# Waterproof high-torque servo motor

**Who needs it and why**
- A hire company rents out survey boats and tracked robots. Customers stall their steering and gripper arms, knock them and hose them down.
- Its workshop must be able to open a returned unit, repair it and prove it tight again.

**Performance**
- 12 V, at most 10 A (120 W)
- 2.88 N m continuous; 14.41 N m at stall, for seconds
- 324°/s
- Eight turns each way from centre; angle within the turn known at switch-on
- Backlash at the shaft: at most 0.5°
- Side load of 1,441 N on the shaft together with stall torque, acting 9.3 mm below the shaft's tip
- At most 480 g, without horn

**What it must fit**
- Tray: opening 66 × 35 mm; four 6 mm holes on 76 × 21 mm. The shaft is on the long centre line, 21.5 mm inside one pair.
- Room: 100 × 38 mm in plan above the tray face, 45 mm high; 90 mm below it, without the cable's plug
- Existing horns: 6.5 mm square socket for an 8 mm shaft, M3 centre screw, side set screw
- Host cable: nine-way D-sub socket to IEC 60807-3 with 4-40 screws; pulse-width, serial or RS-485 commands

**Environment**
- IP68: 1.5 m of water for 24 hours
- Air from −20 to +50 °C

**Volume and cost**
- 500 a year
- Works cost at most €450; all tooling together at most €5,000

**Maker**
- A small precision milling and gear-cutting shop
- One fitter assembles by hand, with ordinary bench tools and an arbor press

The designer's answer:

## What the arm does to the shaft

Two loads set the sizes: 14.41 N m at stall, and 1,441 N sideways on the horn at the same time. A 64 × 33 mm case leaves 1 mm all round in the tray's opening. With 2.5 mm walls and 0.4 mm of room round the teeth, the output gear can have a tip radius of 13.6 mm. Its pitch radius is 13.2 mm, so stall puts 14.41 / 0.0132 = 1,092 N on its teeth.

## Motor beside the shaft, not under it

One option is a motor in line with the output, driving planetary stages. A reduction near 150 takes three stages, with about nine planets, three suns and a ring to cut. The motor would also fill the place under the shaft where the angle is best read. Spur gears need eight toothed pieces and leave that end free, so they win on cost.

The motor therefore stands 32 mm from the output. It is a bought brushless type, 28 × 33 mm; its 28.2 mm bore leaves 2.4 mm of wall in a 33 mm case. At 13.3 mN m an ampere it gives 0.133 N m at 10 A.

## Four meshes, not three

The motor turns at 8,200 rpm, and 324°/s is 54 rpm, so the ratio is about 152. Three equal stages would be 5.3 each. The last pinion would then have a pitch radius of only 2.5 mm: 12 teeth at about module 0.4, with twice the tooth stress of module 0.8.

Four stages let the last one be mild: 13:67, 12:57, 11:35 and 17:33, at modules 0.3, 0.4, 0.6 and 0.8. Together they make 151.2. If 72% of the torque gets through, stall is 0.133 × 151.2 × 0.72 = 14.5 N m.

All gears are 16MnCr5, hobbed and case hardened. Wheels 1 and 3 lie right against their pinions, which leaves no run-out for a hob in one piece. So each wheel is separate, broached to its pinion's teeth and centred by a ground seat. Wheel 2 is driven by a 3.6 mm square. Six holes in wheel 1 and six in wheel 2 save 4 g.

## A post for gear 3, a bridge for the others

Gear 3 takes 1,092 N from the output and 14.41 / 1.94 / 0.0105 = 707 N from gear 2, both pushing the same way: 1,800 N. Its pinion's root diameter is 12.4 mm, and a common ball bearing for a 6 mm post is 13 mm outside. Two 6 × 9 × 8 needle cages fit, with the pinion's bore as their race.

The post stands still, held at both ends. I estimate 265 MPa in it at stall, still to be tested.

Gear 1 lies on the same axis, below. A milled aluminium bridge between them holds the post, gear 1's upper bearing and gear 2's lower one. Two 2.5 × 26 mm dowels line up body, bridge and cover. They enter the cover before any journal meets its bearing, so the fitter can close it blind.

## Output shaft and its bearings

Shaft and gear are one piece, with no joint to slip. With a solid gear it would weigh 72 g. Recesses turned in both sides leave a 3.2 mm web and a 2.3 mm rim under the teeth, and bring it to 64 g. Stall puts only 20 MPa of shear in the web. The bearings' centres are 39.3 mm apart, and the side load acts 15.8 mm above the upper one. That bearing sees 1,441 × (1 + 15.8 / 39.3) = 2,020 N from the arm and 1,092 / cos 20° × 28.1 / 39.3 = 830 N from the teeth, 2,850 N in all. A single-row 6000 is rated at about 1,960 N static and fails. The double-row 3000 carries 3,250 N. The lower bearing, a 6900, sees about 910 N of 1,270.

The weakest section is the 6.4 mm neck under the square. Torsion gives 280 MPa of shear there and the side load 196 MPa of bending, equal to about 520 MPa together. The hardened steel's core yields at about 600. That leaves out fatigue and the notch of the 1 mm groove, which may call for a stronger steel.

## Three case pieces from billet

Die casting would make the case cheaply, but three dies cost far more than €5,000, and the bearing seats would still need milling. So gear cover, middle body and bottom cover are milled from 6061-T6 and black anodised. The seats and dowel holes of cover and body are each finished in one set-up.

Long screws through all three pieces would break into the cooling grooves round the motor. Four M3 × 25 screws from above and four M3 × 10 from below enter short threads in the body instead, clear of the grooves. Between the screws' ends the body's corners would be solid. On the two beside the output, a flat 14.4 mm wide takes off 7.5 g in all, and leaves 1.8 mm of wall round the wires and 4.4 mm round the lower bearing. The other two corners carry the cooling grooves and stay. The tray's ears are part of the gear cover, which holds the upper output bearing, so the arm's largest load goes straight to the tray.

## Keeping water out

Each seam has a silicone gasket round an eight-sided spigot. Its corners pass inside the screws, so no case screw needs a seal. The gasket is 1.5 mm thick in a 1.2 mm gap, a squeeze of 20%, and the metal closes at the corners. One mould serves both seams.

A lip seal, 8 × 15 × 3, sits under the boss's rim with its open side to the water, whose pressure closes the lip. The D-sub is a sealed type with a silicone frame under its flange. An M3 port in the top lets the workshop test for leaks after every repair.

## Angle, power and wires

A potentiometer has end stops or wears; eight turns each way and hard use rule it out. A diametric magnet in a brass carrier turns with the output, over a 14-bit chip: 360 / 16,384 = 0.022° a step. I expect the magnet to reach about 100 °C, still to be tested, so it is a 120 °C grade.

One board in the base carries controller, motor drive and D-sub. Two pins share the supply, 5 A each against 7.5 A rated. The drive's heat goes through a silicone pad and a polyester film into solid aluminium.

Three wire sets run from the main board to the phases, the motor's sensors and the encoder. They end in plugs, and none enters the gear chamber.

## Building and opening it

1. Press the lower output bearing and the dowels into the body, then screw in the motor from the gear side.
2. Build the bridge with gears 1, 2 and the post on the bench, and lower it over the dowels.
3. Add gear 3, the output shaft, the gasket and the gear cover.
4. Screw in the encoder board from below.
5. With the base lying open beside the body, plug in the wires, fold them in and close it.
6. Test for leaks, plug the port, dip the unit to prove the plug, and set zero.

The output's inner rings are a push fit, so cover and shaft lift off by hand.

## Check against the brief

- **Stall torque:** to be tested; 14.5 N m rests on the assumed 72% and a winding at 20 °C. At 50 °C copper resists 12% more, which leaves 14.5 / 1.12 = 13 N m: missed. The motor needs a winding of lower resistance.
- **Continuous torque, air temperature:** to be tested.
- **Speed:** not shown. The motor's 8,200 rpm give 8,200 / 151.2 × 6 = 325°/s before the gears' drag. At continuous torque, (12 V − 2.4 A × 1.2 Ω) / 0.0133 = 686 rad/s gives about 260°/s, to be tested. If the buyer, still to be asked, wants 324 there, the motor must be faster.
- **Supply:** 12 V met, and 10 A at stall at 20 °C. At −20 °C the winding would draw 10 / 0.84 = 11.9 A, so the controller must limit it.
- **Eight turns each way, angle at switch-on:** met. Nothing stops the shaft mechanically, and the count of whole turns is lost without power.
- **Backlash:** to be tested. I estimate 0.42 to 0.50°, right at the limit; above it, the last two pairs must be cut with less play.
- **Side load with stall:** bearings met on static rating, the upper by only 14%; the neck is to be worked out with its notch and tested.
- **Mass:** missed. Case 218 g, bridge 10, motor 85, output shaft 64 and the rest 130 make 507 g, 27 over. That is with the 19 g saved by the body's flats, the wheels' holes and the output gear's thin web. Before release, new pockets inside and outside gear cover and middle body must take out the other 27 g. Whether they can, and still bear the arm's load, has to be worked out, and the extra milling adds to the works cost.
- **Room:** met, 88 × 33 mm in plan (of 100 × 38), 39.8 mm above the tray face (of 45) and 78 below (of 90).
- **Tray, cable and commands:** met: 6 mm holes on 76 × 21 mm, the shaft 38 − 16.5 = 21.5 mm inside; DE-9 with 4-40 posts; pulse width or serial on pin 3, RS-485 on 6 and 7.
- **Horn:** square, M3 thread and dimple are drawn; the 6.5 mm square still needs a tolerance to suit its socket.
- **IP68:** to be tested, and hosing separately.
- **Repair:** screws and push fits let it be opened. The port's plug goes in after the leak test, so a dip must prove it.
- **Works cost and tooling:** not costed. Milling without dies, one gasket mould, spur gears and catalogue bearings serve them, but three wheels need broaches too. Quotes at 500 a year must come before release.

These weak spots stay open:

- Wheel 2's square sees an estimated 447 MPa on its flats at stall; if fatigue sums fail, it must be longer.
- The dowels have walls of only 1.04 mm in the bridge and 1.35 mm in the cover; their load in a knock has to be worked out.
- Changing the motor means taking out the gears.
- The wires are folded in by hand, with no clip; one must be added.
- The film under the drive adds about 13 K for each watt (0.25 mm over 132 mm² at 0.15 W/m K); the drive's watts have to be worked out.
- All 120 W turn to heat at stall, and the winding heats faster than the motor's thermistor can follow. So the controller must cut back to the continuous torque after a few seconds of stall, as well as on the thermistor; how many seconds is to be tested.

The model below doesn't yet have the new pockets that the mass calls for, the clip for the wires or a motor with the new winding.

design.py (build123d, millimetres) builds the pieces and their assembly, and ends with product, the parts list, where each made piece names the folder of its shop programs. Its other words: bodies: what moves as one, the first standing still; joins: how the copies of a body hold; joints: a tree, each at 0 in the pose drawn; couples: gears, screws, belts and cables; cables: drawn only; order: each copy with the way it comes from, and how far; show: about six seconds of the product at work; stands: false if it is held, hung or bolted down; mounted: what a wall, door or bench holds; yearly: how many are made in a year; spec: the ratings, loads, sizes and flows of such a product; drives: what moves each axis; tools: tool points with their payload; tolerances: datums, sizes and fits that matter, by piece. Part 1 of 2:

FILE: design.py
"""Sealed 12 V brushless servo actuator, 14.4 N m, with a D-sub in its base.

Sizes are in the servo's own frame: Z from the connector face toward the shaft, X along the case with the fins at +X.
"""
import math
from typing import NamedTuple

from build123d import *


# Case
CASE_L, CASE_W, CASE_H, CASE_R = 64, 33, 95, 3
LOW_SEAM, TOP_SEAM = 17, 67
END_CHAMFER, LEAD_IN = 2, 0.3
SCREW_X, SCREW_Y, CASE_THREAD, CASE_HOLE = 28.5, 13, 3, 3.2
CASE_TAP_DEPTH, CASE_DRILL_DEPTH = 6.5, 8.5
TOP_NOTCH, TOP_SEAT = 6.5, 87  # corner recess for a screw head, and its floor
LOW_NOTCH, LOW_SEAT = 7, 12
FLAT_W, FLAT_FROM, FLAT_TO = 14.4, 28, 56  # on the body's corners beside the output, between the ends of the screws' holes
EAR_SPAN, EAR_Z, EAR_T, EAR_R, EAR_CHAMFER = 88, 73, 4, 4, 0.3
MOUNT_X, MOUNT_Y, MOUNT_D = 76, 21, 6
RIB_T, RIB_H, RIB_BLEND = 2, 10, 3
OUTPUT_X = -16.5
BOSS_D, BOSS_TOP, BOSS_CHAMFER, BOSS_HOLE = 25, 99.7, 1.5, 8.4
GROOVES, GROOVE_W, GROOVE_PITCH, GROOVE_Z = 5, 3, 6, 28.4
GROOVE_FLOOR_R, GROOVE_RUN_OUT_R = 16.1, 22
PORT, PORT_THREAD = (25, 0), 3  # for the leak test; a flush plug shuts it
PORT_PLUG_L, PORT_TAP_DEPTH, PORT_DRILL_DEPTH, PORT_PASSAGE = 4, 5, 6, 1.5
KNURL_RIBS, KNURL_DEPTH = 20, 0.07  # on the heads of the case screws

# Seams: a gasket lies round an eight-sided spigot, in a rebate in both pieces that is open to the sides
SPIGOT_L, SPIGOT_W, SPIGOT_CUT, SPIGOT_R, SPIGOT_H = 60.8, 29.8, 9.2, 5, 1.2
SPIGOT_PLAY, LIP_T = 0.1, 1
GASKET_W, GASKET_T, GASKET_R = 1.5, 1.5, 0.7
REBATE_W, REBATE_H = 1.8, 0.6


class Gear(NamedTuple):
    """Involute spur teeth; shift in modules, backlash in mm off the tooth."""
    module: float
    teeth: int
    shift: float
    backlash: float

    @property
    def pitch_r(self):
        return self.module * self.teeth / 2

    @property
    def tip_r(self):
        return self.pitch_r + self.module * (1 + self.shift)

    @property
    def root_r(self):
        return self.pitch_r - self.module * (1.25 - self.shift)


def stage(module, pinion, wheel, shift, backlash):
    return Gear(module, pinion, shift, backlash), Gear(module, wheel, -shift, backlash)


PRESSURE_ANGLE = 20
MOTOR_PINION, WHEEL_1 = stage(0.3, 13, 67, 0.4, 0.02)
PINION_1, WHEEL_2 = stage(0.4, 12, 57, 0.45, 0.02)
PINION_2, WHEEL_3 = stage(0.6, 11, 35, 0.4, 0.012)
PINION_3, OUTPUT_GEAR = stage(0.8, 17, 33, 0.5, 0.012)
MIDDLE_X = OUTPUT_X + OUTPUT_GEAR.pitch_r + PINION_3.pitch_r
SECOND_X = MIDDLE_X + WHEEL_3.pitch_r + PINION_2.pitch_r
MOTOR_X = MIDDLE_X + WHEEL_1.pitch_r + MOTOR_PINION.pitch_r
# Wheels 1 and 3 are broached to a turned-down length of their pinions' teeth, and wheel 2 to a square
SPLINE_1_D, SPLINE_3_D, PILOT_1_D, PILOT_3_D = 5, 13.9, 4.3, 12.6
STUB_D, STUB_AF, STUB_L = 4.6, 3.6, 2.5
# These carry the torque. Their play takes up what hardening moves, and retaining compound fills it
TIP_PLAY, FLANK_PLAY = 0.2, 0.06
# A ground seat, pressed on a ground land, alone centres each wheel
LAND_1_D, LAND_2_D, LAND_3_D, LAND_1_L, LAND_2_L, LAND_3_L = 5.4, 5, 14.6, 1.7, 2, 3
LAND_PRESS, LAND_CHAMFER = 0.015, 0.15
LAND_2_PRESS = 0.02  # js5 in JS5, so that wheel 2 doesn't shift within its square's play when the load reverses

# Bearings and seal as bore, outside, width
B3000, B6900, B605, B694, B684 = (10, 26, 12), (10, 22, 6), (5, 14, 5), (4, 11, 4), (4, 9, 2.5)  # the 684 is the open kind, ISO 618/4
NEEDLES, SEAL = (6, 9, 8), (8, 15, 3)
INNER_RING = {B3000: 14.4, B6900: 13.8, B605: 7.6, B694: 6, B684: 5.2}
RING_CORNER = {B3000: 0.3, B6900: 0.3, B605: 0.2, B694: 0.15, B684: 0.1}
SHOULDER = {B3000: 22.5, B6900: 19, B605: 12, B694: 9.3, B684: 7.5}  # the relief that keeps a seat's floor off the inner ring
RELIEF, SEAT_PRESS, COVER_LEAD_IN, SHIELD_SUNK = 0.3, 0.01, 0.5, 0.15
# Gear 1's bearings, of C3 play, are pressed on k5 journals; the one in the bridge locates it, the one in the body floats in a G7 seat
PRESSED_JOURNAL_D, FLOATING_SEAT_D = B684[0] + 0.005, B684[1] + 0.01
# The bridge's bearing locates gear 2, whose upper journal is g6 and slides into the bearing in the cover
FLOATING_JOURNAL_D = B694[0] - 0.01
BORE_POSITION = 0.02  # zone of dowel holes and seats, checked on the measuring machine
THRUST_WASHER = (6.1, 12, 0.3)

# Heights in the gear chamber
DECK, WELL_FLOOR, CEILING, SEAL_Z = TOP_SEAM + SPIGOT_H, 51.4, 81.7, 95.8
END_FLOAT, SHAFT_CHAMFER, ROOT_FILLET = 0.2, 0.3, 0.5  # the float outlasts the 0.1 by which seats and shoulders may add up
GEAR_ROOM = 0.4  # round the teeth
WHEEL_1_FACE, WHEEL_2_FACE, WHEEL_3_FACE, PINION_2_FACE, OUTPUT_GEAR_FACE = 3, 2.8, 6.5, 6.8, 9.2
WHEEL_1_HOLES, WHEEL_2_HOLES = (6.3, 4.2), (7, 4.6)  # radius of their circle, and diameter
OUTPUT_RIM_D, OUTPUT_WEB = 19, 3.2  # inside of the output gear's rim, and its web's thickness
WHEEL_1_Z = WELL_FLOOR + GEAR_ROOM
WHEEL_1_TOP = WHEEL_1_Z + WHEEL_1_FACE
WHEEL_2_Z = WHEEL_1_TOP + GEAR_ROOM
LEDGE = WHEEL_2_Z + WHEEL_2_FACE + GEAR_ROOM
HUB_D, HUB_TOP = 7.5, WHEEL_2_Z + STUB_L + LAND_2_L
BRIDGE_TOP = HUB_TOP + B605[2]
GEAR_3_Z = BRIDGE_TOP + THRUST_WASHER[2]
GEAR_3_L = CEILING - THRUST_WASHER[2] - END_FLOAT - GEAR_3_Z
OUTPUT_GEAR_Z = GEAR_3_Z + WHEEL_3_FACE + GEAR_ROOM
OUTPUT_FOOT, GEAR_1_FOOT = WELL_FLOOR - B6900[2], WELL_FLOOR - B684[2]
PINION_2_STEP, PINION_2_NECK, OUTPUT_BODY_D, OUTPUT_SHOULDER_D = 6.8, 5.5, 12, 13
OUTPUT_WELL_D, WINDOW_D = 25, 16.5
WINGS, WING_L, WING_W, WING_TOP = [(10.6, -10.9), (10.6, 10.9)], 22, 7, 93  # pockets that lighten the cover

# Bridge: it lies on a ledge over wheels 1 and 2, and carries a bearing of each and the post
BRIDGE_FROM, BRIDGE_TO, BRIDGE_W, BRIDGE_NOSE, BRIDGE_NOSE_W, BRIDGE_R = -6.7, 12, 27.4, 26.8, 12, 2.3
BRIDGE_SCREWS, BRIDGE_BOSS_TOP = [(9.6, -11.7), (9.6, 11.7)], DECK - END_FLOAT
BRIDGE_THREAD, BRIDGE_HOLE, BRIDGE_TAP_DEPTH, BRIDGE_DRILL_DEPTH = 2, 2.2, 4.5, 6
# Gear 3 runs on a post that stands still, shut in between bridge and cover; stall bends it 0.02, to 265 MPa
POST_L, POST_DEPTH, POST_TIGHT, POST_FREE, POST_HOLE_DEPTH, POST_VENT = 26, 2.8, 5.97, 6.01, 6.5, 4.5
# Two dowels line up body, bridge and cover. They enter the cover for 12.3, before any journal meets its bearing
DOWELS, DOWEL_D, DOWEL_L = [(BRIDGE_FROM + BRIDGE_R, s * (BRIDGE_W / 2 - BRIDGE_R)) for s in (-1, 1)], 2.5, 26
DOWEL_TIGHT, DOWEL_FREE, DOWEL_DEPTH, DOWEL_HOLE_DEPTH = DOWEL_D - 0.02, DOWEL_D + 0.02, 3.8, 13.3
PIN_CHAMFER = 0.5
COVER_SEATS = [(x, bearing, CEILING + bearing[2]) for x, bearing in ((OUTPUT_X, B3000), (SECOND_X, B694))]

SHAFT_D, SHAFT_TIP, TIP_CHAMFER, SQUARE, SQUARE_Z = 8, 112.8, 0.9, 6.5, 100
NECK_D, NECK_R = 6.4, 1  # the round groove into which the flats run out
HORN_THREAD, HORN_RADIUS = 3, 12.5
HORN_TAP_DEPTH, HORN_DRILL_DEPTH = 6, 8
DIMPLE_D, DIMPLE_Z, DIMPLE_DEPTH = 3.5, 103.5, 0.1
DOT, DOT_D = (-2.2, 0), 0.8

# Motor: 28 x 33 brushless, 13.3 mN m an ampere, with a flat on its shaft and its leads out of the rear cap's side
MOTOR_D, MOTOR_L, MOTOR_FACE, MOTOR_BORE, MOTOR_CAP_D, MOTOR_CAP_L = 28, 33, 47.8, 28.2, 25, 3.6
MOTOR_PILOT_D, MOTOR_PILOT_H, MOTOR_SHAFT_D, MOTOR_FLAT = 10, 1.5, 2, 0.75
MOTOR_SCREW_Y, MOTOR_THREAD, MOTOR_HOLE, MOTOR_CBORE, MOTOR_SEAT = 8.5, 2.5, 2.7, 5, 51.8
MOTOR_PINION_L = 4.5
MOTOR_PINION_Z = WHEEL_1_TOP - MOTOR_PINION_L

# Encoder: a diametric magnet in a brass carrier, over a 14-bit chip
MAGNET_D, MAGNET_H, GLUE_GAP = 6, 2.5, 0.04
CARRIER_D, CARRIER_H, STEM_D, STEM_L, STEM_HOLE_DEPTH = 8, 3.5, 4, 4, 4.5
BAY_END, BAY_WALL, BAY_R, BAY_TOP = -0.3, 1.8, 6.5, 39.7  # the room beside the motor
ENCODER_FROM, ENCODER_TO, ENCODER_W, ENCODER_T, ENCODER_R = -9, 12, 28.6, 1, 8.5  # the bay's walls locate it; it shuts the window against grease
ENCODER_HOLES = [(8.6, -7.8), (8.6, 7.8)]  # from the shaft's axis, where a drill's chuck clears the bay's walls
BOARD_THREAD, BOARD_HOLE, ENCODER_TAP_DEPTH, ENCODER_DRILL_DEPTH, ENCODER_PLUG_Y = 2, 2.2, 3.8, 4.6, 6.5

# Main board and what carries it
BOARD_Z, BOARD_T, BOARD_GAP = 9.5, 1.6, 0.5
BOARD_SCREWS, BOARD_TAP_DEPTH, BOARD_DRILL_DEPTH = [(-20.6, 10.4), (-20.6, -10.4), (25.5, 0)], 4.5, 6
BASE_FLOOR, BASE_WELL_FROM, BASE_WELL_TO, POCKET_R = 2.5, -17.5, 22, 3.5
PAD_X, PAD_L, PAD_W, PAD_R, PAD_T, PAD_SQUEEZED, SHEET_T = -23.6, 10, 14, 3, 1, 0.8, 0.25
PAD_BED, PAD_DAM = BOARD_Z - PAD_SQUEEZED - SHEET_T, BOARD_Z - 0.5  # the dam toward the well stays clear of the board's tracks
PHASE_SOCKET, HALL_SOCKET, ENCODER_SOCKET = (-12.4, 0), (-5.4, 8.3), (-12.9, 10.2)
VH_PITCH, VH_SIZE, VH_BASE_H, VH_WALL_H, VH_MATED, VH_HOLE = 3.96, (11.8, 6.8), 3.2, 9.4, 16.5, 1.7  # JST VH, 10 A
SH_PITCH, SH_SIZE, SH_MATED = 1, (8, 2.9, 4.25), 6.3  # JST SH, six ways
VH_POST, PLUG_GRIP = 1.14, 0.04
VH_POST_H, VH_TAIL = 10.9, 1.2  # the tails are clipped before the D-sub goes on, and end 2.3 above its inserts

# Connector: DE-9 plug to IEC 60807-3, with 4-40 UNC jack posts
DSUB_INSIDE, DSUB_R, DSUB_TAPER, DSUB_WALL, DSUB_PROUD, DSUB_DEPTH = (16.92, 8.36), 2.6, 10, 0.45, 5, 6
DSUB_PITCH, DSUB_ROWS, DSUB_PIN_D, DSUB_PLAY, DSUB_DIMPLE_PITCH = 2.77, 2.84, 1, 0.15, 4
JACK_SPAN, JACK_AF, JACK_THREAD, JACK_PITCH, JACK_HOLE, JACK_STUD = 25, 4.75, 2.845, 0.635, 3.1, 4.8
FLANGE_L, FLANGE_W, FLANGE_R, FLANGE_T, FLANGE_BED, COLLAR_D = 34, 15, 3, 1.2, 1.2, 4.4
INSERT_TOP, INSERT_FLOOR = 6, 5.4
FLANGE_GASKET_T, FLANGE_GAP = 2, 1.5  # squeezed by 0.5, and still by 0.2 with the thinnest sheet and the tallest collars
FLANGE_GASKET_INSIDE, FLANGE_GASKET_BAND = (29.6, 9.6, 2.3), 2.2  # a frame round shell and collars
DSUB_TAIL_D, DSUB_TAIL_HOLE = 0.6, 1
LOCK_WASHER = (3.1, 5.9, 0.7)  # JIS B 1251, pressed flat

CORNERS = [(sx * SCREW_X, sy * SCREW_Y) for sx in (-1, 1) for sy in (-1, 1)]
MOUNT_HOLES = [(sx * MOUNT_X / 2, sy * MOUNT_Y / 2) for sx in (-1, 1) for sy in (-1, 1)]
MOTOR_SCREWS = [(MOTOR_X, s * MOTOR_SCREW_Y) for s in (-1, 1)]
ENCODER_SCREWS = [(OUTPUT_X + x, y) for x, y in ENCODER_HOLES]
JACKS = [(s * JACK_SPAN / 2, 0) for s in (-1, 1)]
DSUB_PINS = [((k - 2) * DSUB_PITCH, -DSUB_ROWS / 2) for k in range(5)] + [((k - 1.5) * DSUB_PITCH, DSUB_ROWS / 2) for k in range(4)]
PHASE_PINS = [(PHASE_SOCKET[0], PHASE_SOCKET[1] + k * VH_PITCH) for k in (1, 0, -1)]
GEAR_POCKETS = [(OUTPUT_X, OUTPUT_GEAR.tip_r + GEAR_ROOM), (MIDDLE_X, WHEEL_3.tip_r + GEAR_ROOM), (SECOND_X, WHEEL_2.tip_r + GEAR_ROOM)]
WELLS = [(OUTPUT_X, OUTPUT_WELL_D / 2), (MIDDLE_X, WHEEL_1.tip_r + GEAR_ROOM)]
TAP_DRILL = {2: 1.6, 2.5: 2.05, 3: 2.5}
ON_BASE = (Align.CENTER, Align.CENTER, Align.MIN)


# ---------------------------------------------------------------- outlines

def case_outline():
    with BuildSketch() as outline:
        RectangleRounded(CASE_L, CASE_W, CASE_R)
    return outline.sketch


def ear_outline():
    with BuildSketch() as outline:
        RectangleRounded(EAR_SPAN, CASE_W, EAR_R)
    return outline.sketch


def octagon(grow, rounded=True):
    """The spigot's outline, grown all round."""
    a, b, cut = SPIGOT_L / 2 + grow, SPIGOT_W / 2 + grow, SPIGOT_CUT + grow * (2 - math.sqrt(2))
    half = [(a, cut - b), (a, b - cut), (a - cut, b), (cut - a, b)]
    with BuildSketch() as outline:
        Polygon(*half, *[(-x, -y) for x, y in half], align=None)
        if rounded:
            fillet(outline.vertices(), SPIGOT_R + grow)
    return outline.sketch


def rebate_ring():
    with BuildSketch() as outline:
        add(octagon(REBATE_W, rounded=False))
        add(octagon(0), mode=Mode.SUBTRACT)
    return outline.sketch


def notches(size):
    """The four corner recesses, each round about its screw."""
    with BuildSketch() as outline:
        with GridLocations(CASE_L, CASE_W, 2, 2):
            RectangleRounded(2 * size, 2 * size, size - (CASE_L / 2 - SCREW_X))
    return outline.sketch


def rib_plan():
    """The case with both ribs and their blends, seen along the shaft."""
    with BuildSketch() as outline:
        RectangleRounded(CASE_L, CASE_W, CASE_R)
        Rectangle(EAR_SPAN, RIB_T)
        roots = [v for v in outline.vertices() if abs(v.X) < EAR_SPAN / 2 - 1 and abs(v.Y) < RIB_T]
        fillet(roots, RIB_BLEND)
    return outline.sketch


def round_pockets(circles):
    """Round pockets in a row, with the cusps between them blunted."""
    with BuildSketch() as outline:
        for x, r in circles:
            with Locations((x, 0)):
                Circle(r)
        fillet([v for v in outline.vertices() if abs(v.Y) > 1], 1)
    return outline.sketch


def wing_outline():
    with BuildSketch() as outline:
        with Locations(*WINGS):
            SlotOverall(WING_L, WING_W)
    return outline.sketch


def bridge_outline():
    half = [(BRIDGE_FROM, BRIDGE_W / 2), (BRIDGE_TO, BRIDGE_W / 2), (BRIDGE_NOSE, BRIDGE_NOSE_W / 2)]
    with BuildSketch() as outline:
        Polygon(*[(x, -y) for x, y in half], *half[::-1], align=None)
        fillet(outline.vertices(), BRIDGE_R)
    return outline.sketch


def bay_outline():
    a, b = CASE_L / 2 - BAY_WALL, CASE_W / 2 - BAY_WALL
    with BuildSketch() as outline:
        Polygon((BAY_END, -b), (BAY_END, b), (SPIGOT_CUT - a, b), (-a, b - SPIGOT_CUT), (-a, SPIGOT_CUT - b), (SPIGOT_CUT - a, -b), align=None)
        fillet(outline.vertices(), BAY_R)
    return outline.sketch


def base_well():
    with BuildSketch() as outline:
        with Locations(((BASE_WELL_FROM + BASE_WELL_TO) / 2, 0)):
            RectangleRounded(BASE_WELL_TO - BASE_WELL_FROM, SPIGOT_W - 2 * LIP_T, POCKET_R)
    return outline.sketch


def pad_bed(longer=0):
    with BuildSketch() as outline:
        with Locations((PAD_X + longer / 2, 0)):
            RectangleRounded(PAD_L + 0.6 + longer, PAD_W + 0.6, PAD_R + 0.3)
    return outline.sketch


def flange_bed():
    with BuildSketch() as outline:
        RectangleRounded(FLANGE_L + 0.8, FLANGE_W + 0.8, POCKET_R)
    return outline.sketch


def dsub_outline(grow):
    """The inside of the D-shaped shell, grown all round; its wide side is toward -Y."""
    wide, y = DSUB_INSIDE[0] / 2 - DSUB_R, DSUB_INSIDE[1] / 2 - DSUB_R
    narrow = wide - 2 * y * math.tan(math.radians(DSUB_TAPER))
    with BuildSketch() as outline:
        Polygon((-wide, -y), (wide, -y), (narrow, y), (-narrow, y), align=None)
        offset(amount=DSUB_R + grow)
    return outline.sketch


def run_out_centre():
    """Centre of the arc in which a groove leaves its round floor and meets the side at mid-length."""
    reach, span = GROOVE_FLOOR_R + GROOVE_RUN_OUT_R, math.hypot(MOTOR_X, CASE_W / 2)
    angle = math.atan2(CASE_W / 2, -MOTOR_X) - math.acos((reach ** 2 + span ** 2 - GROOVE_RUN_OUT_R ** 2) / (2 * reach * span))
    return MOTOR_X + reach * math.cos(angle), reach * math.sin(angle)


def groove_outline():
    x, y = run_out_centre()
    share = GROOVE_FLOOR_R / (GROOVE_FLOOR_R + GROOVE_RUN_OUT_R)
    blend_x, blend_y = MOTOR_X + (x - MOTOR_X) * share, y * share
    with BuildSketch() as outline:
        with BuildLine():
            Polyline((0, CASE_W / 2), (0, CASE_W), (CASE_L, CASE_W), (CASE_L, -CASE_W), (0, -CASE_W), (0, -CASE_W / 2))
            RadiusArc((0, -CASE_W / 2), (blend_x, -blend_y), GROOVE_RUN_OUT_R)
            ThreePointArc((blend_x, -blend_y), (MOTOR_X + GROOVE_FLOOR_R, 0), (blend_x, blend_y))
            RadiusArc((blend_x, blend_y), (0, CASE_W / 2), GROOVE_RUN_OUT_R)
        make_face()
    return outline.sketch


def corner_flats():
    """Squares on edge over the two corners beside the output; each cuts a flat as wide as its side."""
    with BuildSketch() as outline:
        with Locations(*[(-CASE_L / 2, s * CASE_W / 2) for s in (-1, 1)]):
            Rectangle(FLAT_W, FLAT_W, rotation=45)
    return outline.sketch


def polar(r, angle):
    return r * math.cos(angle), r * math.sin(angle)


def flank_angle(gear, r):
    """Half the angle that a tooth takes up at radius r."""
    involute = lambda a: math.tan(a) - a
    alpha = math.radians(PRESSURE_ANGLE)
    thickness = gear.module * (math.pi / 2 + 2 * gear.shift * math.tan(alpha)) - gear.backlash
    return thickness / (2 * gear.pitch_r) + involute(alpha) - involute(math.acos(min(1, gear.pitch_r * math.cos(alpha) / r)))


def tooth_outline(gear, root_r=None, tip_r=None):
    """All teeth, the first on +X; a spline has them between other radii."""
    root_r, tip_r, pitch = root_r or gear.root_r, tip_r or gear.tip_r, 2 * math.pi / gear.teeth
    foot_r = max(root_r, gear.pitch_r * math.cos(math.radians(PRESSURE_ANGLE)))
    if foot_r - root_r < 0.1:
        foot_r = root_r
    radii = (foot_r, 0.6 * foot_r + 0.4 * tip_r, tip_r)
    foot, tip = flank_angle(gear, foot_r), flank_angle(gear, tip_r)
    with BuildLine(mode=Mode.PRIVATE) as tooth:
        for side in (-1, 1):
            ThreePointArc(*[polar(r, side * flank_angle(gear, r)) for r in radii])
            if foot_r > root_r:
                Line(polar(root_r, side * foot), polar(foot_r, side * foot))
        ThreePointArc(polar(tip_r, -tip), (tip_r, 0), polar(tip_r, tip))
        ThreePointArc(polar(root_r, foot), polar(root_r, pitch / 2), polar(root_r, pitch - foot))
    with BuildSketch() as outline:
        make_face([edge.rotate(Axis.Z, 360 * k / gear.teeth) for k in range(gear.teeth) for edge in tooth.edges()])
    return outline.sketch


def spline_hole(pinion, spline_d, pilot_d):
    return tooth_outline(pinion._replace(backlash=pinion.backlash - FLANK_PLAY), pilot_d / 2, (spline_d + TIP_PLAY) / 2)


def stub_hole():
    with BuildSketch() as outline:
        Circle((STUB_D + TIP_PLAY) / 2)
        Rectangle(STUB_AF + FLANK_PLAY, STUB_AF + FLANK_PLAY, mode=Mode.INTERSECT)
    return outline.sketch


def motor_shaft_outline(play=0):
    with BuildSketch() as outline:
        Circle((MOTOR_SHAFT_D + play) / 2)
        with Locations((MOTOR_FLAT + play / 2, 0)):
            Rectangle(MOTOR_SHAFT_D, MOTOR_SHAFT_D, align=(Align.MIN, Align.CENTER), mode=Mode.SUBTRACT)
    return outline.sketch


def seat_d(bearing):
    return bearing[1] - SEAT_PRESS


def half_section(points):
    """A turned outline from (diameter, z) points; a third number rounds that corner."""
    with BuildSketch(Plane.XZ) as section:
        Polygon(*[(d / 2, z) for d, z, *_ in points], align=None)
        for d, z, radius in (p for p in points if len(p) == 3):
            fillet(section.vertices().sort_by_distance((d / 2, z, 0))[0], radius)
    return section.sketch


# ---------------------------------------------------------------- features, cut in or added to the part being built

def pad(outline, z0, z1, mode=Mode.ADD):
    extrude(outline.moved(Pos(0, 0, z0)), amount=z1 - z0, dir=(0, 0, 1), mode=mode)


def pocket(outline, z0, z1):
    pad(outline, z0, z1, Mode.SUBTRACT)


def bore(places, d, mouth, floor, lead_in=0.0, point=False):
    """Round holes from mouth to floor, with a lead-in, and flat or with a drill's 118 degree point."""
    way = math.copysign(1, floor - mouth)
    rim = [(d + 2 * lead_in, mouth), (d, mouth + way * lead_in)] if lead_in else [(d, mouth)]
    tip = floor + way * point * d / 2 / math.tan(math.radians(59))
    cutter = revolve(half_section([(0, mouth), *rim, (d, floor), (0, tip)]), Axis.Z, mode=Mode.PRIVATE)
    with Locations(*places):
        add(cutter, mode=Mode.SUBTRACT)


def tapped(places, thread, mouth, tap_end, drill_end):
    bore(places, TAP_DRILL[thread], mouth, drill_end, point=True)
    bore(places, thread, mouth, tap_end)


def bearing_seat(x, bearing, mouth, floor, lead_in=LEAD_IN):
    bore([(x, 0)], seat_d(bearing), mouth, floor, lead_in)
    bore([(x, 0)], SHOULDER[bearing], floor, floor + math.copysign(RELIEF, floor - mouth))


def cut_teeth(gear, z0, z1):
    with BuildSketch(mode=Mode.PRIVATE) as gaps:
        Circle(gear.tip_r + 1)
        add(tooth_outline(gear, tip_r=gear.tip_r + 0.02), mode=Mode.SUBTRACT)
    pocket(gaps.sketch, z0, z1)


def wheel_holes(circle_r, d, face):
    """Six holes that lighten a wheel."""
    bore([polar(circle_r, math.pi * k / 3) for k in range(6)], d, 0, face)


# ---------------------------------------------------------------- case

def make_gear_cover():
    """Origin in the middle of its seam face."""
    z = lambda height: height - TOP_SEAM
    ear_top, rib_foot = z(EAR_Z + EAR_T), EAR_SPAN / 2 - EAR_CHAMFER
    with BuildPart() as cover:
        pad(case_outline(), 0, z(CASE_H))
        chamfer(cover.edges().group_by(Axis.Z)[-1], END_CHAMFER)
        with BuildPart() as ears:
            pad(ear_outline(), z(EAR_Z), ear_top)
            chamfer(ears.edges().filter_by(Plane.XY), EAR_CHAMFER)
        with BuildPart() as ribs:
            pad(rib_plan(), ear_top, ear_top + RIB_H)
            with BuildSketch(Plane.XZ):
                Polygon((-rib_foot, ear_top), (rib_foot, ear_top), (CASE_L / 2, ear_top + RIB_H), (-CASE_L / 2, ear_top + RIB_H), align=None)
            extrude(amount=CASE_W, both=True, mode=Mode.INTERSECT)
        pocket(notches(TOP_NOTCH), z(TOP_SEAT), z(CASE_H))
        with Locations((OUTPUT_X, 0, z(CASE_H))):
            Cylinder(BOSS_D / 2, BOSS_TOP - CASE_H, align=ON_BASE)
        chamfer(cover.edges().group_by(Axis.Z)[-1], BOSS_CHAMFER)
        bore(MOUNT_HOLES, MOUNT_D, z(EAR_Z), ear_top, LEAD_IN)
        bore(MOUNT_HOLES, MOUNT_D, ear_top, z(EAR_Z), LEAD_IN)
        bore(CORNERS, CASE_HOLE, 0, z(TOP_SEAT))
        tapped([PORT], PORT_THREAD, z(CASE_H), z(CASE_H) - PORT_TAP_DEPTH, z(CASE_H) - PORT_DRILL_DEPTH)
        pocket(octagon(REBATE_W, rounded=False), 0, REBATE_H)
        # The gear chamber with its bearing and seal seats
        step = SPIGOT_H + SPIGOT_PLAY
        pocket(octagon(SPIGOT_PLAY), 0, step)
        pocket(round_pockets(GEAR_POCKETS), 0, z(CEILING))
        pocket(wing_outline(), 0, z(WING_TOP))
        for x, bearing, floor in COVER_SEATS:
            bearing_seat(x, bearing, z(CEILING), z(floor), COVER_LEAD_IN)
        bore([(OUTPUT_X, 0)], SEAL[1], z(CEILING) + B3000[2] + RELIEF, z(SEAL_Z) + SEAL[2], LEAD_IN)
        bore([(OUTPUT_X, 0)], BOSS_HOLE, z(SEAL_Z), z(BOSS_TOP))
        bore([(MIDDLE_X, 0)], POST_FREE, z(CEILING), z(CEILING) + POST_HOLE_DEPTH, LEAD_IN)
        bore(DOWELS, DOWEL_FREE, step, step + DOWEL_HOLE_DEPTH, LEAD_IN, point=True)
        bore([PORT], PORT_PASSAGE, z(CEILING), z(CASE_H))
    return cover.part


def make_middle_body():
    """Origin in the middle of its lower seam face."""
    z = lambda height: height - LOW_SEAM
    top, deck = z(TOP_SEAM), z(DECK)
    with BuildPart() as body:
        pad(case_outline(), 0, top)
        pad(octagon(0), top, deck)
        chamfer(body.edges().group_by(Axis.Z)[-1], LEAD_IN)
        pocket(rebate_ring(), top - REBATE_H, top)
        for k in range(GROOVES):
            pocket(groove_outline(), z(GROOVE_Z) + k * GROOVE_PITCH, z(GROOVE_Z) + k * GROOVE_PITCH + GROOVE_W)
        pocket(corner_flats(), z(FLAT_FROM), z(FLAT_TO))
        pocket(octagon(REBATE_W, rounded=False), 0, REBATE_H)
        tapped(CORNERS, CASE_THREAD, 0, CASE_TAP_DEPTH, CASE_DRILL_DEPTH)
        tapped(CORNERS, CASE_THREAD, top, top - CASE_TAP_DEPTH, top - CASE_DRILL_DEPTH)
        # From below: the motor's bore and the bay for encoder and wires
        step = SPIGOT_H + SPIGOT_PLAY
        pocket(octagon(SPIGOT_PLAY), 0, step)
        pocket(bay_outline(), 0, z(BAY_TOP))
        bore([(MOTOR_X, 0)], MOTOR_BORE, step, z(MOTOR_FACE), LEAD_IN)
        tapped(ENCODER_SCREWS, BOARD_THREAD, z(BAY_TOP), z(BAY_TOP) + ENCODER_TAP_DEPTH, z(BAY_TOP) + ENCODER_DRILL_DEPTH)
        # From above: the bridge's ledge, wells for the wheels and the output shaft, seats, the motor's pilot, dowel and screw holes
        pocket(octagon(-LIP_T), z(LEDGE), deck)
        bore([(SECOND_X, 0)], 2 * (WHEEL_2.tip_r + GEAR_ROOM), z(LEDGE), z(WHEEL_1_TOP))
        pocket(round_pockets(WELLS), z(WELL_FLOOR), z(LEDGE))
        bearing_seat(OUTPUT_X, B6900, z(WELL_FLOOR), z(OUTPUT_FOOT))
        bore([(MIDDLE_X, 0)], FLOATING_SEAT_D, z(WELL_FLOOR), z(GEAR_1_FOOT) - END_FLOAT, LEAD_IN)
        bore([(MIDDLE_X, 0)], SHOULDER[B684], z(GEAR_1_FOOT), z(GEAR_1_FOOT) - RELIEF)
        bore([(MOTOR_X, 0)], MOTOR_PILOT_D, z(MOTOR_FACE), z(WHEEL_2_Z), LEAD_IN)  # right through, so that it is bored with the seats
        bore([(OUTPUT_X, 0)], WINDOW_D, z(OUTPUT_FOOT), z(BAY_TOP))
        bore(DOWELS, DOWEL_TIGHT, z(LEDGE), z(LEDGE) - DOWEL_DEPTH, LEAD_IN)
        tapped(BRIDGE_SCREWS, BRIDGE_THREAD, z(LEDGE), z(LEDGE) - BRIDGE_TAP_DEPTH, z(LEDGE) - BRIDGE_DRILL_DEPTH)
        bore(MOTOR_SCREWS, MOTOR_CBORE, z(WHEEL_1_TOP), z(MOTOR_SEAT))
        bore(MOTOR_SCREWS, MOTOR_HOLE, z(MOTOR_SEAT), z(MOTOR_FACE))
    return body.part


def make_bridge():
    """Origin on its underside, in the middle of the case. Its bosses back the dowels right up to the cover"""
    top, boss_top = BRIDGE_TOP - LEDGE, BRIDGE_BOSS_TOP - LEDGE
    with BuildPart() as bridge:
        pad(bridge_outline(), 0, top)
        with Locations(*DOWELS):
            Cylinder(BRIDGE_R, boss_top, align=ON_BASE)
        bearing_seat(SECOND_X, B605, top, top - B605[2])
        bore([(SECOND_X, 0)], SHOULDER[B605], top, 0)
        bearing_seat(MIDDLE_X, B684, 0, B684[2])
        bore([(MIDDLE_X, 0)], POST_TIGHT, top, top - POST_DEPTH, LEAD_IN)
        bore([(MIDDLE_X, 0)], POST_VENT, top, 0)
        bore(DOWELS, DOWEL_FREE, 0, boss_top, LEAD_IN)
        bore(BRIDGE_SCREWS, BRIDGE_HOLE, 0, top)
    return bridge.part


def make_bottom_cover():
    """Origin in the middle of the connector face."""
    lip_top = LOW_SEAM + SPIGOT_H
    with BuildPart() as cover:
        pad(case_outline(), 0, LOW_SEAM)
        chamfer(cover.edges().group_by(Axis.Z)[0], END_CHAMFER)
        pocket(notches(LOW_NOTCH), 0, LOW_SEAT)
        pad(octagon(0), LOW_SEAM, lip_top)
        chamfer(cover.edges().group_by(Axis.Z)[-1], LEAD_IN)
        pocket(rebate_ring(), LOW_SEAM - REBATE_H, LOW_SEAM)
        bore(CORNERS, CASE_HOLE, LOW_SEAT, LOW_SEAM)
        pocket(dsub_outline(DSUB_WALL + DSUB_PLAY), 0, BASE_FLOOR)
        bore(JACKS, JACK_HOLE, 0, BASE_FLOOR)
        # Ledges for the board, beds for the thermal pad and the connector's flange
        pocket(octagon(-LIP_T), BOARD_Z, lip_top)
        pocket(pad_bed(), PAD_BED, BOARD_Z)
        pocket(pad_bed(longer=PAD_L), PAD_DAM, BOARD_Z)
        pocket(base_well(), BASE_FLOOR, BOARD_Z)
        pocket(flange_bed(), FLANGE_BED, BASE_FLOOR)
        tapped(BOARD_SCREWS, BOARD_THREAD, BOARD_Z, BOARD_Z - BOARD_TAP_DEPTH, BOARD_Z - BOARD_DRILL_DEPTH)
    return cover.part


def make_case_gasket():
    """Drawn free; the rebates squeeze it by a fifth, and it bulges out flush with the sides."""
    with BuildPart() as gasket:
        pad(octagon(GASKET_W), -GASKET_T / 2, GASKET_T / 2)
        pocket(octagon(0), -GASKET_T / 2, GASKET_T / 2)
        levels = gasket.edges().group_by(Axis.Z)
        fillet(levels[0] + levels[-1], GASKET_R)
    return gasket.part



def output_shaft_profile():
    z, c, d = lambda height: height - OUTPUT_FOOT, SHAFT_CHAMFER, B3000[0]
    gear_d, gear_top, upper = 2 * OUTPUT_GEAR.tip_r, z(OUTPUT_GEAR_Z + OUTPUT_GEAR_FACE), z(CEILING) - END_FLOAT
    neck = upper + B3000[2]
    web = z(OUTPUT_GEAR_Z) + (OUTPUT_GEAR_FACE - OUTPUT_WEB) / 2
    return [(B6900[0] - 2 * c, 0), (B6900[0], c), (B6900[0], z(WELL_FLOOR)), (OUTPUT_BODY_D, z(WELL_FLOOR)),
            (OUTPUT_BODY_D, web, ROOT_FILLET), (OUTPUT_RIM_D, web, ROOT_FILLET), (OUTPUT_RIM_D, z(OUTPUT_GEAR_Z)),
            (gear_d, z(OUTPUT_GEAR_Z)), (gear_d, gear_top), (OUTPUT_RIM_D, gear_top),
            (OUTPUT_RIM_D, web + OUTPUT_WEB, ROOT_FILLET), (OUTPUT_SHOULDER_D, web + OUTPUT_WEB, ROOT_FILLET),
            (OUTPUT_SHOULDER_D, upper), (d, upper, RING_CORNER[B3000]), (d, neck - c), (d - 2 * c, neck), (SHAFT_D, neck, ROOT_FILLET),
            (SHAFT_D, z(SHAFT_TIP) - TIP_CHAMFER), (SHAFT_D - 2 * TIP_CHAMFER, z(SHAFT_TIP))]


def make_output_shaft():
    z = lambda height: height - OUTPUT_FOOT
    tip = z(SHAFT_TIP)
    with BuildPart() as shaft:
        revolve(half_section([(0, 0), *output_shaft_profile(), (0, tip)]), Axis.Z)
        cut_teeth(OUTPUT_GEAR, z(OUTPUT_GEAR_Z), z(OUTPUT_GEAR_Z + OUTPUT_GEAR_FACE))
        with Locations((0, 0, z(SQUARE_Z))):
            Torus(NECK_D / 2 + NECK_R, NECK_R, mode=Mode.SUBTRACT)
        with BuildSketch(Plane.XY.offset(z(SQUARE_Z))):
            Circle(SHAFT_D)
            Rectangle(SQUARE, SQUARE, mode=Mode.SUBTRACT)
        extrude(amount=SHAFT_TIP - SQUARE_Z, mode=Mode.SUBTRACT)
        tapped([(0, 0)], HORN_THREAD, tip, tip - HORN_TAP_DEPTH, tip - HORN_DRILL_DEPTH)
        bore([DOT], DOT_D, tip, tip - DIMPLE_DEPTH, point=True)
        with Locations(Plane((0, SQUARE / 2, z(DIMPLE_Z)), z_dir=(0, -1, 0))):
            bore([(0, 0)], DIMPLE_D, -1, DIMPLE_DEPTH, point=True)
        bore([(0, 0)], STEM_D, 0, STEM_HOLE_DEPTH, LEAD_IN, point=True)
    return shaft.part


def gear_1_shaft_profile():
    z, c, d = lambda height: height - GEAR_1_FOOT, SHAFT_CHAMFER, PRESSED_JOURNAL_D
    foot, shoulder, teeth_top = z(WELL_FLOOR), z(WHEEL_1_TOP), z(LEDGE)
    land, top = shoulder - LAND_1_L + LAND_CHAMFER, teeth_top + B684[2]
    return [(d - 2 * c, 0), (d, c), (d, foot), (SPLINE_1_D - 2 * LAND_CHAMFER, foot), (SPLINE_1_D, foot + LAND_CHAMFER),
            (SPLINE_1_D, land), (LAND_1_D, land), (LAND_1_D, shoulder),
            (2 * PINION_1.tip_r, shoulder), (2 * PINION_1.tip_r, teeth_top - GEAR_ROOM), (2 * (PINION_1.tip_r - GEAR_ROOM), teeth_top),
            (d, teeth_top), (d, top - c), (d - 2 * c, top)]


def make_gear_1_shaft():
    """Gear 1's pinion between two short journals; each bearing's inner ring is pressed up to the ends of the teeth."""
    profile = gear_1_shaft_profile()
    with BuildPart() as shaft:
        revolve(half_section([(0, 0), *profile, (0, profile[-1][1])]), Axis.Z)
        cut_teeth(PINION_1, B684[2], LEDGE - GEAR_1_FOOT)
    return shaft.part


def make_gear_1_wheel():
    with BuildPart() as wheel:
        pad(tooth_outline(WHEEL_1), 0, WHEEL_1_FACE)
        pocket(spline_hole(PINION_1, SPLINE_1_D, PILOT_1_D), 0, WHEEL_1_FACE)
        wheel_holes(*WHEEL_1_HOLES, WHEEL_1_FACE)
        bore([(0, 0)], LAND_1_D - LAND_PRESS, WHEEL_1_FACE, WHEEL_1_FACE - LAND_1_L, LAND_CHAMFER)
    return wheel.part


def gear_2_pinion_profile():
    z, c, d = lambda height: height - WHEEL_2_Z, SHAFT_CHAMFER, FLOATING_JOURNAL_D
    tip_d, teeth_top, shoulder = 2 * PINION_2.tip_r, z(GEAR_3_Z) + PINION_2_FACE, z(CEILING) - END_FLOAT
    land, top = STUB_L + LAND_CHAMFER, shoulder + B694[2]
    return [(STUB_D - 2 * c, 0), (STUB_D, c), (STUB_D, land), (LAND_2_D, land + c), (LAND_2_D, z(BRIDGE_TOP), RING_CORNER[B605]),
            (PINION_2_STEP, z(BRIDGE_TOP)), (PINION_2_STEP, z(GEAR_3_Z)), (tip_d, z(GEAR_3_Z)), (tip_d, teeth_top),
            (PINION_2_NECK, teeth_top), (PINION_2_NECK, shoulder), (d, shoulder), (d, top - c), (d - 2 * c, top)]


def make_gear_2_pinion():
    """Its lower journal runs on through the bridge's bearing, as the land for the wheel."""
    profile = gear_2_pinion_profile()
    with BuildPart() as pinion:
        revolve(half_section([(0, 0), *profile, (0, profile[-1][1])]), Axis.Z)
        cut_teeth(PINION_2, BRIDGE_TOP - WHEEL_2_Z, GEAR_3_Z + PINION_2_FACE - WHEEL_2_Z)
        with BuildSketch():
            Circle(LAND_2_D)
            Rectangle(STUB_AF, STUB_AF, mode=Mode.SUBTRACT)
        extrude(amount=STUB_L + LAND_CHAMFER, mode=Mode.SUBTRACT)
    return pinion.part


def gear_2_wheel_profile():
    top, tip_d, c = HUB_TOP - WHEEL_2_Z, 2 * WHEEL_2.tip_r, SHAFT_CHAMFER
    return [(tip_d, 0), (tip_d, WHEEL_2_FACE), (HUB_D, WHEEL_2_FACE, ROOT_FILLET), (HUB_D, top - c), (HUB_D - 2 * c, top)]


def make_gear_2_wheel():
    """Its hub stops on the inner ring of the bridge's bearing."""
    top = HUB_TOP - WHEEL_2_Z
    with BuildPart() as wheel:
        revolve(half_section([(0, 0), *gear_2_wheel_profile(), (0, top)]), Axis.Z)
        cut_teeth(WHEEL_2, 0, WHEEL_2_FACE)
        pocket(stub_hole(), 0, top)
        wheel_holes(*WHEEL_2_HOLES, WHEEL_2_FACE)
        bore([(0, 0)], LAND_2_D - LAND_2_PRESS, top, top - LAND_2_L, LAND_CHAMFER)
    return wheel.part


def gear_3_pinion_profile():
    shoulder, c = GEAR_3_L - WHEEL_3_FACE, SHAFT_CHAMFER
    land = shoulder + LAND_3_L - LAND_CHAMFER
    return [(2 * PINION_3.tip_r, 0), (2 * PINION_3.tip_r, shoulder), (LAND_3_D, shoulder), (LAND_3_D, land),
            (SPLINE_3_D, land), (SPLINE_3_D, GEAR_3_L - c), (SPLINE_3_D - 2 * c, GEAR_3_L)]


def make_gear_3_pinion():
    """Its ground bore is the needles' outer race."""
    with BuildPart() as pinion:
        revolve(half_section([(0, 0), *gear_3_pinion_profile(), (0, GEAR_3_L)]), Axis.Z)
        cut_teeth(PINION_3, 0, GEAR_3_L)
        bore([(0, 0)], NEEDLES[1], GEAR_3_L, 0, LEAD_IN)
    return pinion.part


def make_gear_3_wheel():
    with BuildPart() as wheel:
        pad(tooth_outline(WHEEL_3), 0, WHEEL_3_FACE)
        pocket(spline_hole(PINION_3, SPLINE_3_D, PILOT_3_D), 0, WHEEL_3_FACE)
        bore([(0, 0)], LAND_3_D - LAND_PRESS, WHEEL_3_FACE, WHEEL_3_FACE - LAND_3_L, LAND_CHAMFER)
    return wheel.part


def make_motor_pinion():
    """The flat drives it and retaining compound holds it, so that its thin hard rim bears no press."""
    with BuildPart() as pinion:
        pad(tooth_outline(MOTOR_PINION), 0, MOTOR_PINION_L)
        pocket(motor_shaft_outline(GLUE_GAP), 0, MOTOR_PINION_L)
        bore([(0, 0)], 2 * MOTOR_FLAT, 0, MOTOR_PINION_L, MOTOR_SHAFT_D / 2 + LAND_CHAMFER - MOTOR_FLAT)
    return pinion.part


def carrier_profile():
    d, top = STEM_D - GLUE_GAP, CARRIER_H + STEM_L
    return [(CARRIER_D, 0), (CARRIER_D, CARRIER_H), (d, CARRIER_H), (d, top - SHAFT_CHAMFER), (d - 2 * SHAFT_CHAMFER, top)]


def make_magnet_carrier():
    """Brass, to keep the magnet's field off the steel shaft."""
    with BuildPart() as carrier:
        revolve(half_section([(0, 0), *carrier_profile(), (0, CARRIER_H + STEM_L)]), Axis.Z)
        bore([(0, 0)], MAGNET_D + GLUE_GAP, 0, MAGNET_H, LEAD_IN)
    return carrier.part


# ---------------------------------------------------------------- boards and flat pieces

def main_board_outline():
    return octagon(-LIP_T - BOARD_GAP)


def encoder_board_outline():
    with BuildSketch() as outline:
        with Locations(((ENCODER_FROM + ENCODER_TO) / 2, 0)):
            RectangleRounded(ENCODER_TO - ENCODER_FROM, ENCODER_W, ENCODER_R)
    return outline.sketch


def make_main_board():
    with BuildPart() as board:
        pad(main_board_outline(), 0, BOARD_T)
        bore(BOARD_SCREWS, BOARD_HOLE, 0, BOARD_T)
        bore(DSUB_PINS, DSUB_TAIL_HOLE, 0, BOARD_T)
        bore(PHASE_PINS, VH_HOLE, 0, BOARD_T)
    return board.part


def make_encoder_board():
    with BuildPart() as board:
        pad(encoder_board_outline(), 0, ENCODER_T)
        bore(ENCODER_HOLES, BOARD_HOLE, 0, ENCODER_T)
    return board.part


def connector_gasket_outline():
    (length, width, r), band = FLANGE_GASKET_INSIDE, FLANGE_GASKET_BAND
    with BuildSketch() as outline:
        RectangleRounded(length + 2 * band, width + 2 * band, r + band)
        RectangleRounded(length, width, r, mode=Mode.SUBTRACT)
    return outline.sketch


def pad_outline():
    with BuildSketch() as outline:
        RectangleRounded(PAD_L, PAD_W, PAD_R)
    return outline.sketch


def make_connector_gasket():
    with BuildPart() as gasket:
        pad(connector_gasket_outline(), 0, FLANGE_GASKET_T)
    return gasket.part


def make_thermal_pad():
    with BuildPart() as sheet:
        pad(pad_outline(), 0, PAD_T)
    return sheet.part


def make_insulating_sheet():
    with BuildPart() as sheet:
        pad(pad_outline(), 0, SHEET_T)
    return sheet.part


# ---------------------------------------------------------------- bought parts

def make_ring(inside, outside, height):
    with BuildPart() as ring:
        Cylinder(outside / 2, height, align=ON_BASE)
        Hole(inside / 2)
    return ring.part


def make_inner_ring(bearing):
    with BuildPart() as ring:
        add(make_ring(bearing[0], INNER_RING[bearing], bearing[2]))
        chamfer(ring.edges().filter_by(GeomType.CIRCLE).sort_by(SortBy.RADIUS)[:2], RING_CORNER[bearing])
    return ring.part


def make_outer_ring(bearing):
    """With balls, cage and sunk shields as one solid"""
    with BuildPart() as ring:
        Cylinder(bearing[1] / 2, bearing[2], align=ON_BASE)
        chamfer(ring.edges().filter_by(GeomType.CIRCLE), 0.15)
        Hole(INNER_RING[bearing] / 2 + 0.15)
        bore([(0, 0)], SHOULDER[bearing], 0, SHIELD_SUNK)
        bore([(0, 0)], SHOULDER[bearing], bearing[2], bearing[2] - SHIELD_SUNK)
    return ring.part


def make_pin(d, length, end):
    with BuildPart() as pin:
        Cylinder(d / 2, length, align=ON_BASE)
        chamfer(pin.edges().filter_by(GeomType.CIRCLE), end)
    return pin.part


def make_cap_screw(d, length, knurled=False):
    head, key = {2: (3.8, 1.5), 2.5: (4.5, 2), 3: (5.5, 2.5)}[d]
    with BuildPart() as screw:
        revolve(half_section([(0, -length), (0.76 * d, -length), (d, 0.12 * d - length), (d, 0), (head, 0), (head, 0.9 * d), (head - 0.2 * d, d), (0, d)]), Axis.Z)
        with BuildSketch(Plane.XY.offset(d)):
            RegularPolygon(key / 2, 6, major_radius=False)
        extrude(amount=-0.55 * d, mode=Mode.SUBTRACT)
        if knurled:
            with BuildSketch(Plane.XY.offset(d)):
                Circle(head)
                Polygon(*[polar(head / 2 - KNURL_DEPTH * (k % 2), math.pi * k / KNURL_RIBS) for k in range(2 * KNURL_RIBS)], align=None, mode=Mode.SUBTRACT)
            extrude(amount=-0.85 * d, mode=Mode.SUBTRACT)
    return screw.part


def make_port_plug():
    """A set screw; origin on its top face."""
    d, c = PORT_THREAD, SHAFT_CHAMFER
    with BuildPart() as plug:
        revolve(half_section([(0, -PORT_PLUG_L), (d - 1, -PORT_PLUG_L), (d, 0.5 - PORT_PLUG_L), (d, -c), (d - 2 * c, 0), (0, 0)]), Axis.Z)
        with BuildSketch():
            RegularPolygon(d / 4, 6, major_radius=False)
        extrude(amount=-PORT_PLUG_L / 2, mode=Mode.SUBTRACT)
    return plug.part


def make_lock_washer():
    with BuildPart() as washer:
        add(make_ring(*LOCK_WASHER))
        Box(LOCK_WASHER[1], 0.3, LOCK_WASHER[2], align=(Align.MIN, Align.CENTER, Align.MIN), mode=Mode.SUBTRACT)
    return washer.part


def make_shaft_seal():
    """Drawn free: the lip lies inside the shaft's diameter, and the rubber rim has the press allowance of ISO 6194.

    It is fitted with its open side toward the water, whose pressure then closes the lip.
    """
    d, outside, h = SEAL
    rim = outside + 0.25
    with BuildPart() as seal:
        revolve(half_section([(outside - 0.2, 0), (rim, 0.4), (rim, h - 0.4), (outside - 0.2, h), (d + 1, h), (d - 0.6, 0.9), (d + 0.7, 0.3), (d + 2.2, 0.3), (d + 2.6, h - 0.9), (outside - 2, h - 0.9), (outside - 2, 0)]), Axis.Z)
    return seal.part

def make_motor_stator():
    """Can, winding, end bells and rear cap; origin on the mounting face."""
    back = MOTOR_CAP_L - MOTOR_L
    with BuildPart() as stator:
        revolve(half_section([(0, -MOTOR_L), (MOTOR_CAP_D, -MOTOR_L), (MOTOR_CAP_D, back), (MOTOR_D - 1, back), (MOTOR_D, back + 0.5), (MOTOR_D, -0.5),
                              (MOTOR_D - 1, 0), (MOTOR_PILOT_D - 0.02, 0), (MOTOR_PILOT_D - 0.02, MOTOR_PILOT_H), (0, MOTOR_PILOT_H)]), Axis.Z)
        bore([(0, 0)], 13, -5, 6 - MOTOR_L)
        bore([(0, 0)], MOTOR_SHAFT_D + 0.04, MOTOR_PILOT_H, 1.5 - MOTOR_L)
        bore([(0, y) for _, y in MOTOR_SCREWS], MOTOR_THREAD, 0, -5)
    return stator.part


def make_motor_rotor():
    """Magnet and shaft; origin on the mounting face. The pinion stops on the end of the flat."""
    stop, tail = MOTOR_PINION_Z + LAND_CHAMFER - MOTOR_FACE, 2 - MOTOR_L
    with BuildPart() as rotor:
        revolve(half_section([(0, tail), (MOTOR_SHAFT_D, tail), (MOTOR_SHAFT_D, tail + 4.1), (12.4, tail + 4.1), (12.4, -5.1),
                              (MOTOR_SHAFT_D, -5.1), (MOTOR_SHAFT_D, stop), (0, stop + MOTOR_SHAFT_D / 2)]), Axis.Z)
        pad(motor_shaft_outline(), 0, WHEEL_1_TOP - MOTOR_FACE)
    return rotor.part


def make_dsub_shell():
    """Shell, flange and blind inserts; origin on the case's connector face."""
    front = FLANGE_BED + FLANGE_GAP
    with BuildPart() as shell:
        pad(dsub_outline(DSUB_WALL), -DSUB_PROUD, front)
        with BuildSketch(Plane.XY.offset(front)):
            RectangleRounded(FLANGE_L, FLANGE_W, FLANGE_R)
        extrude(amount=FLANGE_T)
        with Locations(*[(x, y, FLANGE_BED) for x, y in JACKS]):
            Cylinder(COLLAR_D / 2, INSERT_TOP - FLANGE_BED, align=ON_BASE)
        bore(JACKS, JACK_THREAD, FLANGE_BED, INSERT_FLOOR)
        pocket(dsub_outline(0), -DSUB_PROUD, front + FLANGE_T)
        side = DSUB_INSIDE[1] / 2
        for way in (-1, 1):  # earthing dimples, pressed in from outside
            with Locations(*[(k * DSUB_DIMPLE_PITCH, way * (side + DSUB_WALL + 0.5), -2.4) for k in (-1, 0, 1)]):
                Cylinder(0.85, 2.6, mode=Mode.SUBTRACT)
            with Locations(*[(k * DSUB_DIMPLE_PITCH, way * (side - 0.1), -2.4) for k in (-1, 0, 1)]):
                Box(1.2, 0.24, 2.6)
    return shell.part


def make_dsub_insulator():
    with BuildPart() as insulator:
        pad(dsub_outline(0), DSUB_DEPTH - DSUB_PROUD, BOARD_Z)
        bore(DSUB_PINS, DSUB_PIN_D, DSUB_DEPTH - DSUB_PROUD, BOARD_Z)
    return insulator.part


def make_dsub_pin():
    tip, tail = 0.6 - DSUB_PROUD, BOARD_Z + BOARD_T + 1
    with BuildPart() as pin:
        revolve(half_section([(0, tip), (DSUB_PIN_D, tip), (DSUB_PIN_D, BOARD_Z), (DSUB_TAIL_D, BOARD_Z), (DSUB_TAIL_D, tail), (0, tail)]), Axis.Z)
        fillet(pin.edges().group_by(Axis.Z)[0], 0.45)
    return pin.part


def make_jack_post():
    """Origin on the face that bears on the case; the stud points to +Z."""
    corners = JACK_AF / math.cos(math.pi / 6)
    with BuildPart() as post:
        with BuildSketch():
            RegularPolygon(JACK_AF / 2, 6, major_radius=False)
        extrude(amount=-DSUB_PROUD)
        revolve(half_section([(JACK_AF - 0.1, -DSUB_PROUD), (corners + 0.1, -DSUB_PROUD), (corners + 0.1, 0.3 - DSUB_PROUD)]), Axis.Z, mode=Mode.SUBTRACT)
        Cylinder(JACK_THREAD / 2, JACK_STUD, align=ON_BASE)
        bore([(0, 0)], JACK_THREAD, -DSUB_PROUD, -1, 0.2)
    return post.part


def make_phase_socket():
    """Base, latch wall and three posts; origin on the board at the middle post."""
    with BuildPart() as socket:
        with Locations((0, 2)):
            Box(*VH_SIZE, VH_BASE_H, align=(Align.CENTER, Align.MAX, Align.MIN))
            Box(2 * VH_PITCH + 1.5, 1.2, VH_WALL_H, align=(Align.CENTER, Align.MIN, Align.MIN))
        with Locations(*[(k * VH_PITCH, 0, -BOARD_T - VH_TAIL) for k in (-1, 0, 1)]):
            Box(VH_POST, VH_POST, VH_TAIL + BOARD_T + VH_POST_H, align=ON_BASE)
    return socket.part


def make_phase_plug():
    with BuildPart() as plug:
        with Locations((0, 2, VH_BASE_H)):
            Box(*VH_SIZE, VH_MATED - VH_BASE_H, align=(Align.CENTER, Align.MAX, Align.MIN))
        with BuildSketch(Plane.YZ):  # latch
            Polygon((2, 11), (3.3, 11), (3.3, 6), (4.2, 6), (4.2, 15), (3.3, 15), (3.3, 12), (2, 12), align=None)
        extrude(amount=2.5, both=True)
        with GridLocations(VH_PITCH, 0, 3, 1):
            Box(VH_POST - PLUG_GRIP, VH_POST - PLUG_GRIP, 11.5, align=ON_BASE, mode=Mode.SUBTRACT)
    return plug.part


def make_signal_socket():
    with BuildPart() as socket:
        Box(*SH_SIZE, align=ON_BASE)
        with Locations((0, 0, 1.3)):
            Box(SH_SIZE[0] - 1, SH_SIZE[1] - 0.9, SH_SIZE[2], align=ON_BASE, mode=Mode.SUBTRACT)
    return socket.part


def make_signal_plug():
    with BuildPart() as plug:
        with Locations((0, 0, 1.3)):
            Box(SH_SIZE[0] - 1 + PLUG_GRIP, SH_SIZE[1] - 0.9 + PLUG_GRIP, SH_MATED - 1.3, align=ON_BASE)
        with Locations((0, 0, SH_MATED - 1)):
            Box(SH_SIZE[0], SH_SIZE[1] - 0.1, 1, align=ON_BASE)
    return plug.part


# ---------------------------------------------------------------- assembly

ON_ITS_SIDE = Location((0, 0, CASE_W / 2), (-90, 0, 0))
UP, DOWN = [0, 1, 0], [0, -1, 0]  # toward the shaft's tip, and toward the connector
BOARD_TOP, ENCODER_Z = BOARD_Z + BOARD_T, BAY_TOP - ENCODER_T


def at(x, y, z, turn=0, flip=False):
    """A place in the servo's frame."""
    return ON_ITS_SIDE * Pos(x, y, z) * Rot(0, 0, turn) * Rot(180 * flip, 0, 0)


def point(x, y, z):
    return [round(v, 3) for v in at(x, y, z).position]


def meshed(gear, other, other_turn, toward):
    """The turn at which a gear meshes with another that lies in the direction toward."""
    return (toward + (toward + 180 - other_turn) * other.teeth / gear.teeth + 180 / gear.teeth) % (360 / gear.teeth)


TURN_3 = meshed(PINION_3, OUTPUT_GEAR, 0, 180)
TURN_2 = meshed(PINION_2, WHEEL_3, TURN_3, 180)
TURN_1 = meshed(PINION_1, WHEEL_2, TURN_2, 0)
TURN_MOTOR = meshed(MOTOR_PINION, WHEEL_1, TURN_1, 180)

if __name__ == "__main__":
    gasket, washer, thrust_washer, needles = make_case_gasket(), make_lock_washer(), make_ring(*THRUST_WASHER), make_ring(*NEEDLES)
    long_screw, short_screw = make_cap_screw(CASE_THREAD, 25, knurled=True), make_cap_screw(CASE_THREAD, 10, knurled=True)
    motor_screw, bridge_screw = make_cap_screw(MOTOR_THREAD, 8), make_cap_screw(BRIDGE_THREAD, 10)
    board_screw, encoder_screw = make_cap_screw(BOARD_THREAD, 5), make_cap_screw(BOARD_THREAD, 4)
    dowel, jack_post, dsub_pin, socket, plug = make_pin(DOWEL_D, DOWEL_L, PIN_CHAMFER), make_jack_post(), make_dsub_pin(), make_signal_socket(), make_signal_plug()
    signal_places = [at(*HALL_SOCKET, BOARD_TOP, 90), at(*ENCODER_SOCKET, BOARD_TOP), at(OUTPUT_X, ENCODER_PLUG_Y, ENCODER_Z, 180, flip=True)]
    assembly = Compound(children=[
        at(0, 0, LOW_SEAM) * make_middle_body(),  # Middle body-1
        at(0, 0, TOP_SEAM) * make_gear_cover(),  # Gear cover-1
        at(0, 0, 0) * make_bottom_cover(),  # Bottom cover-1
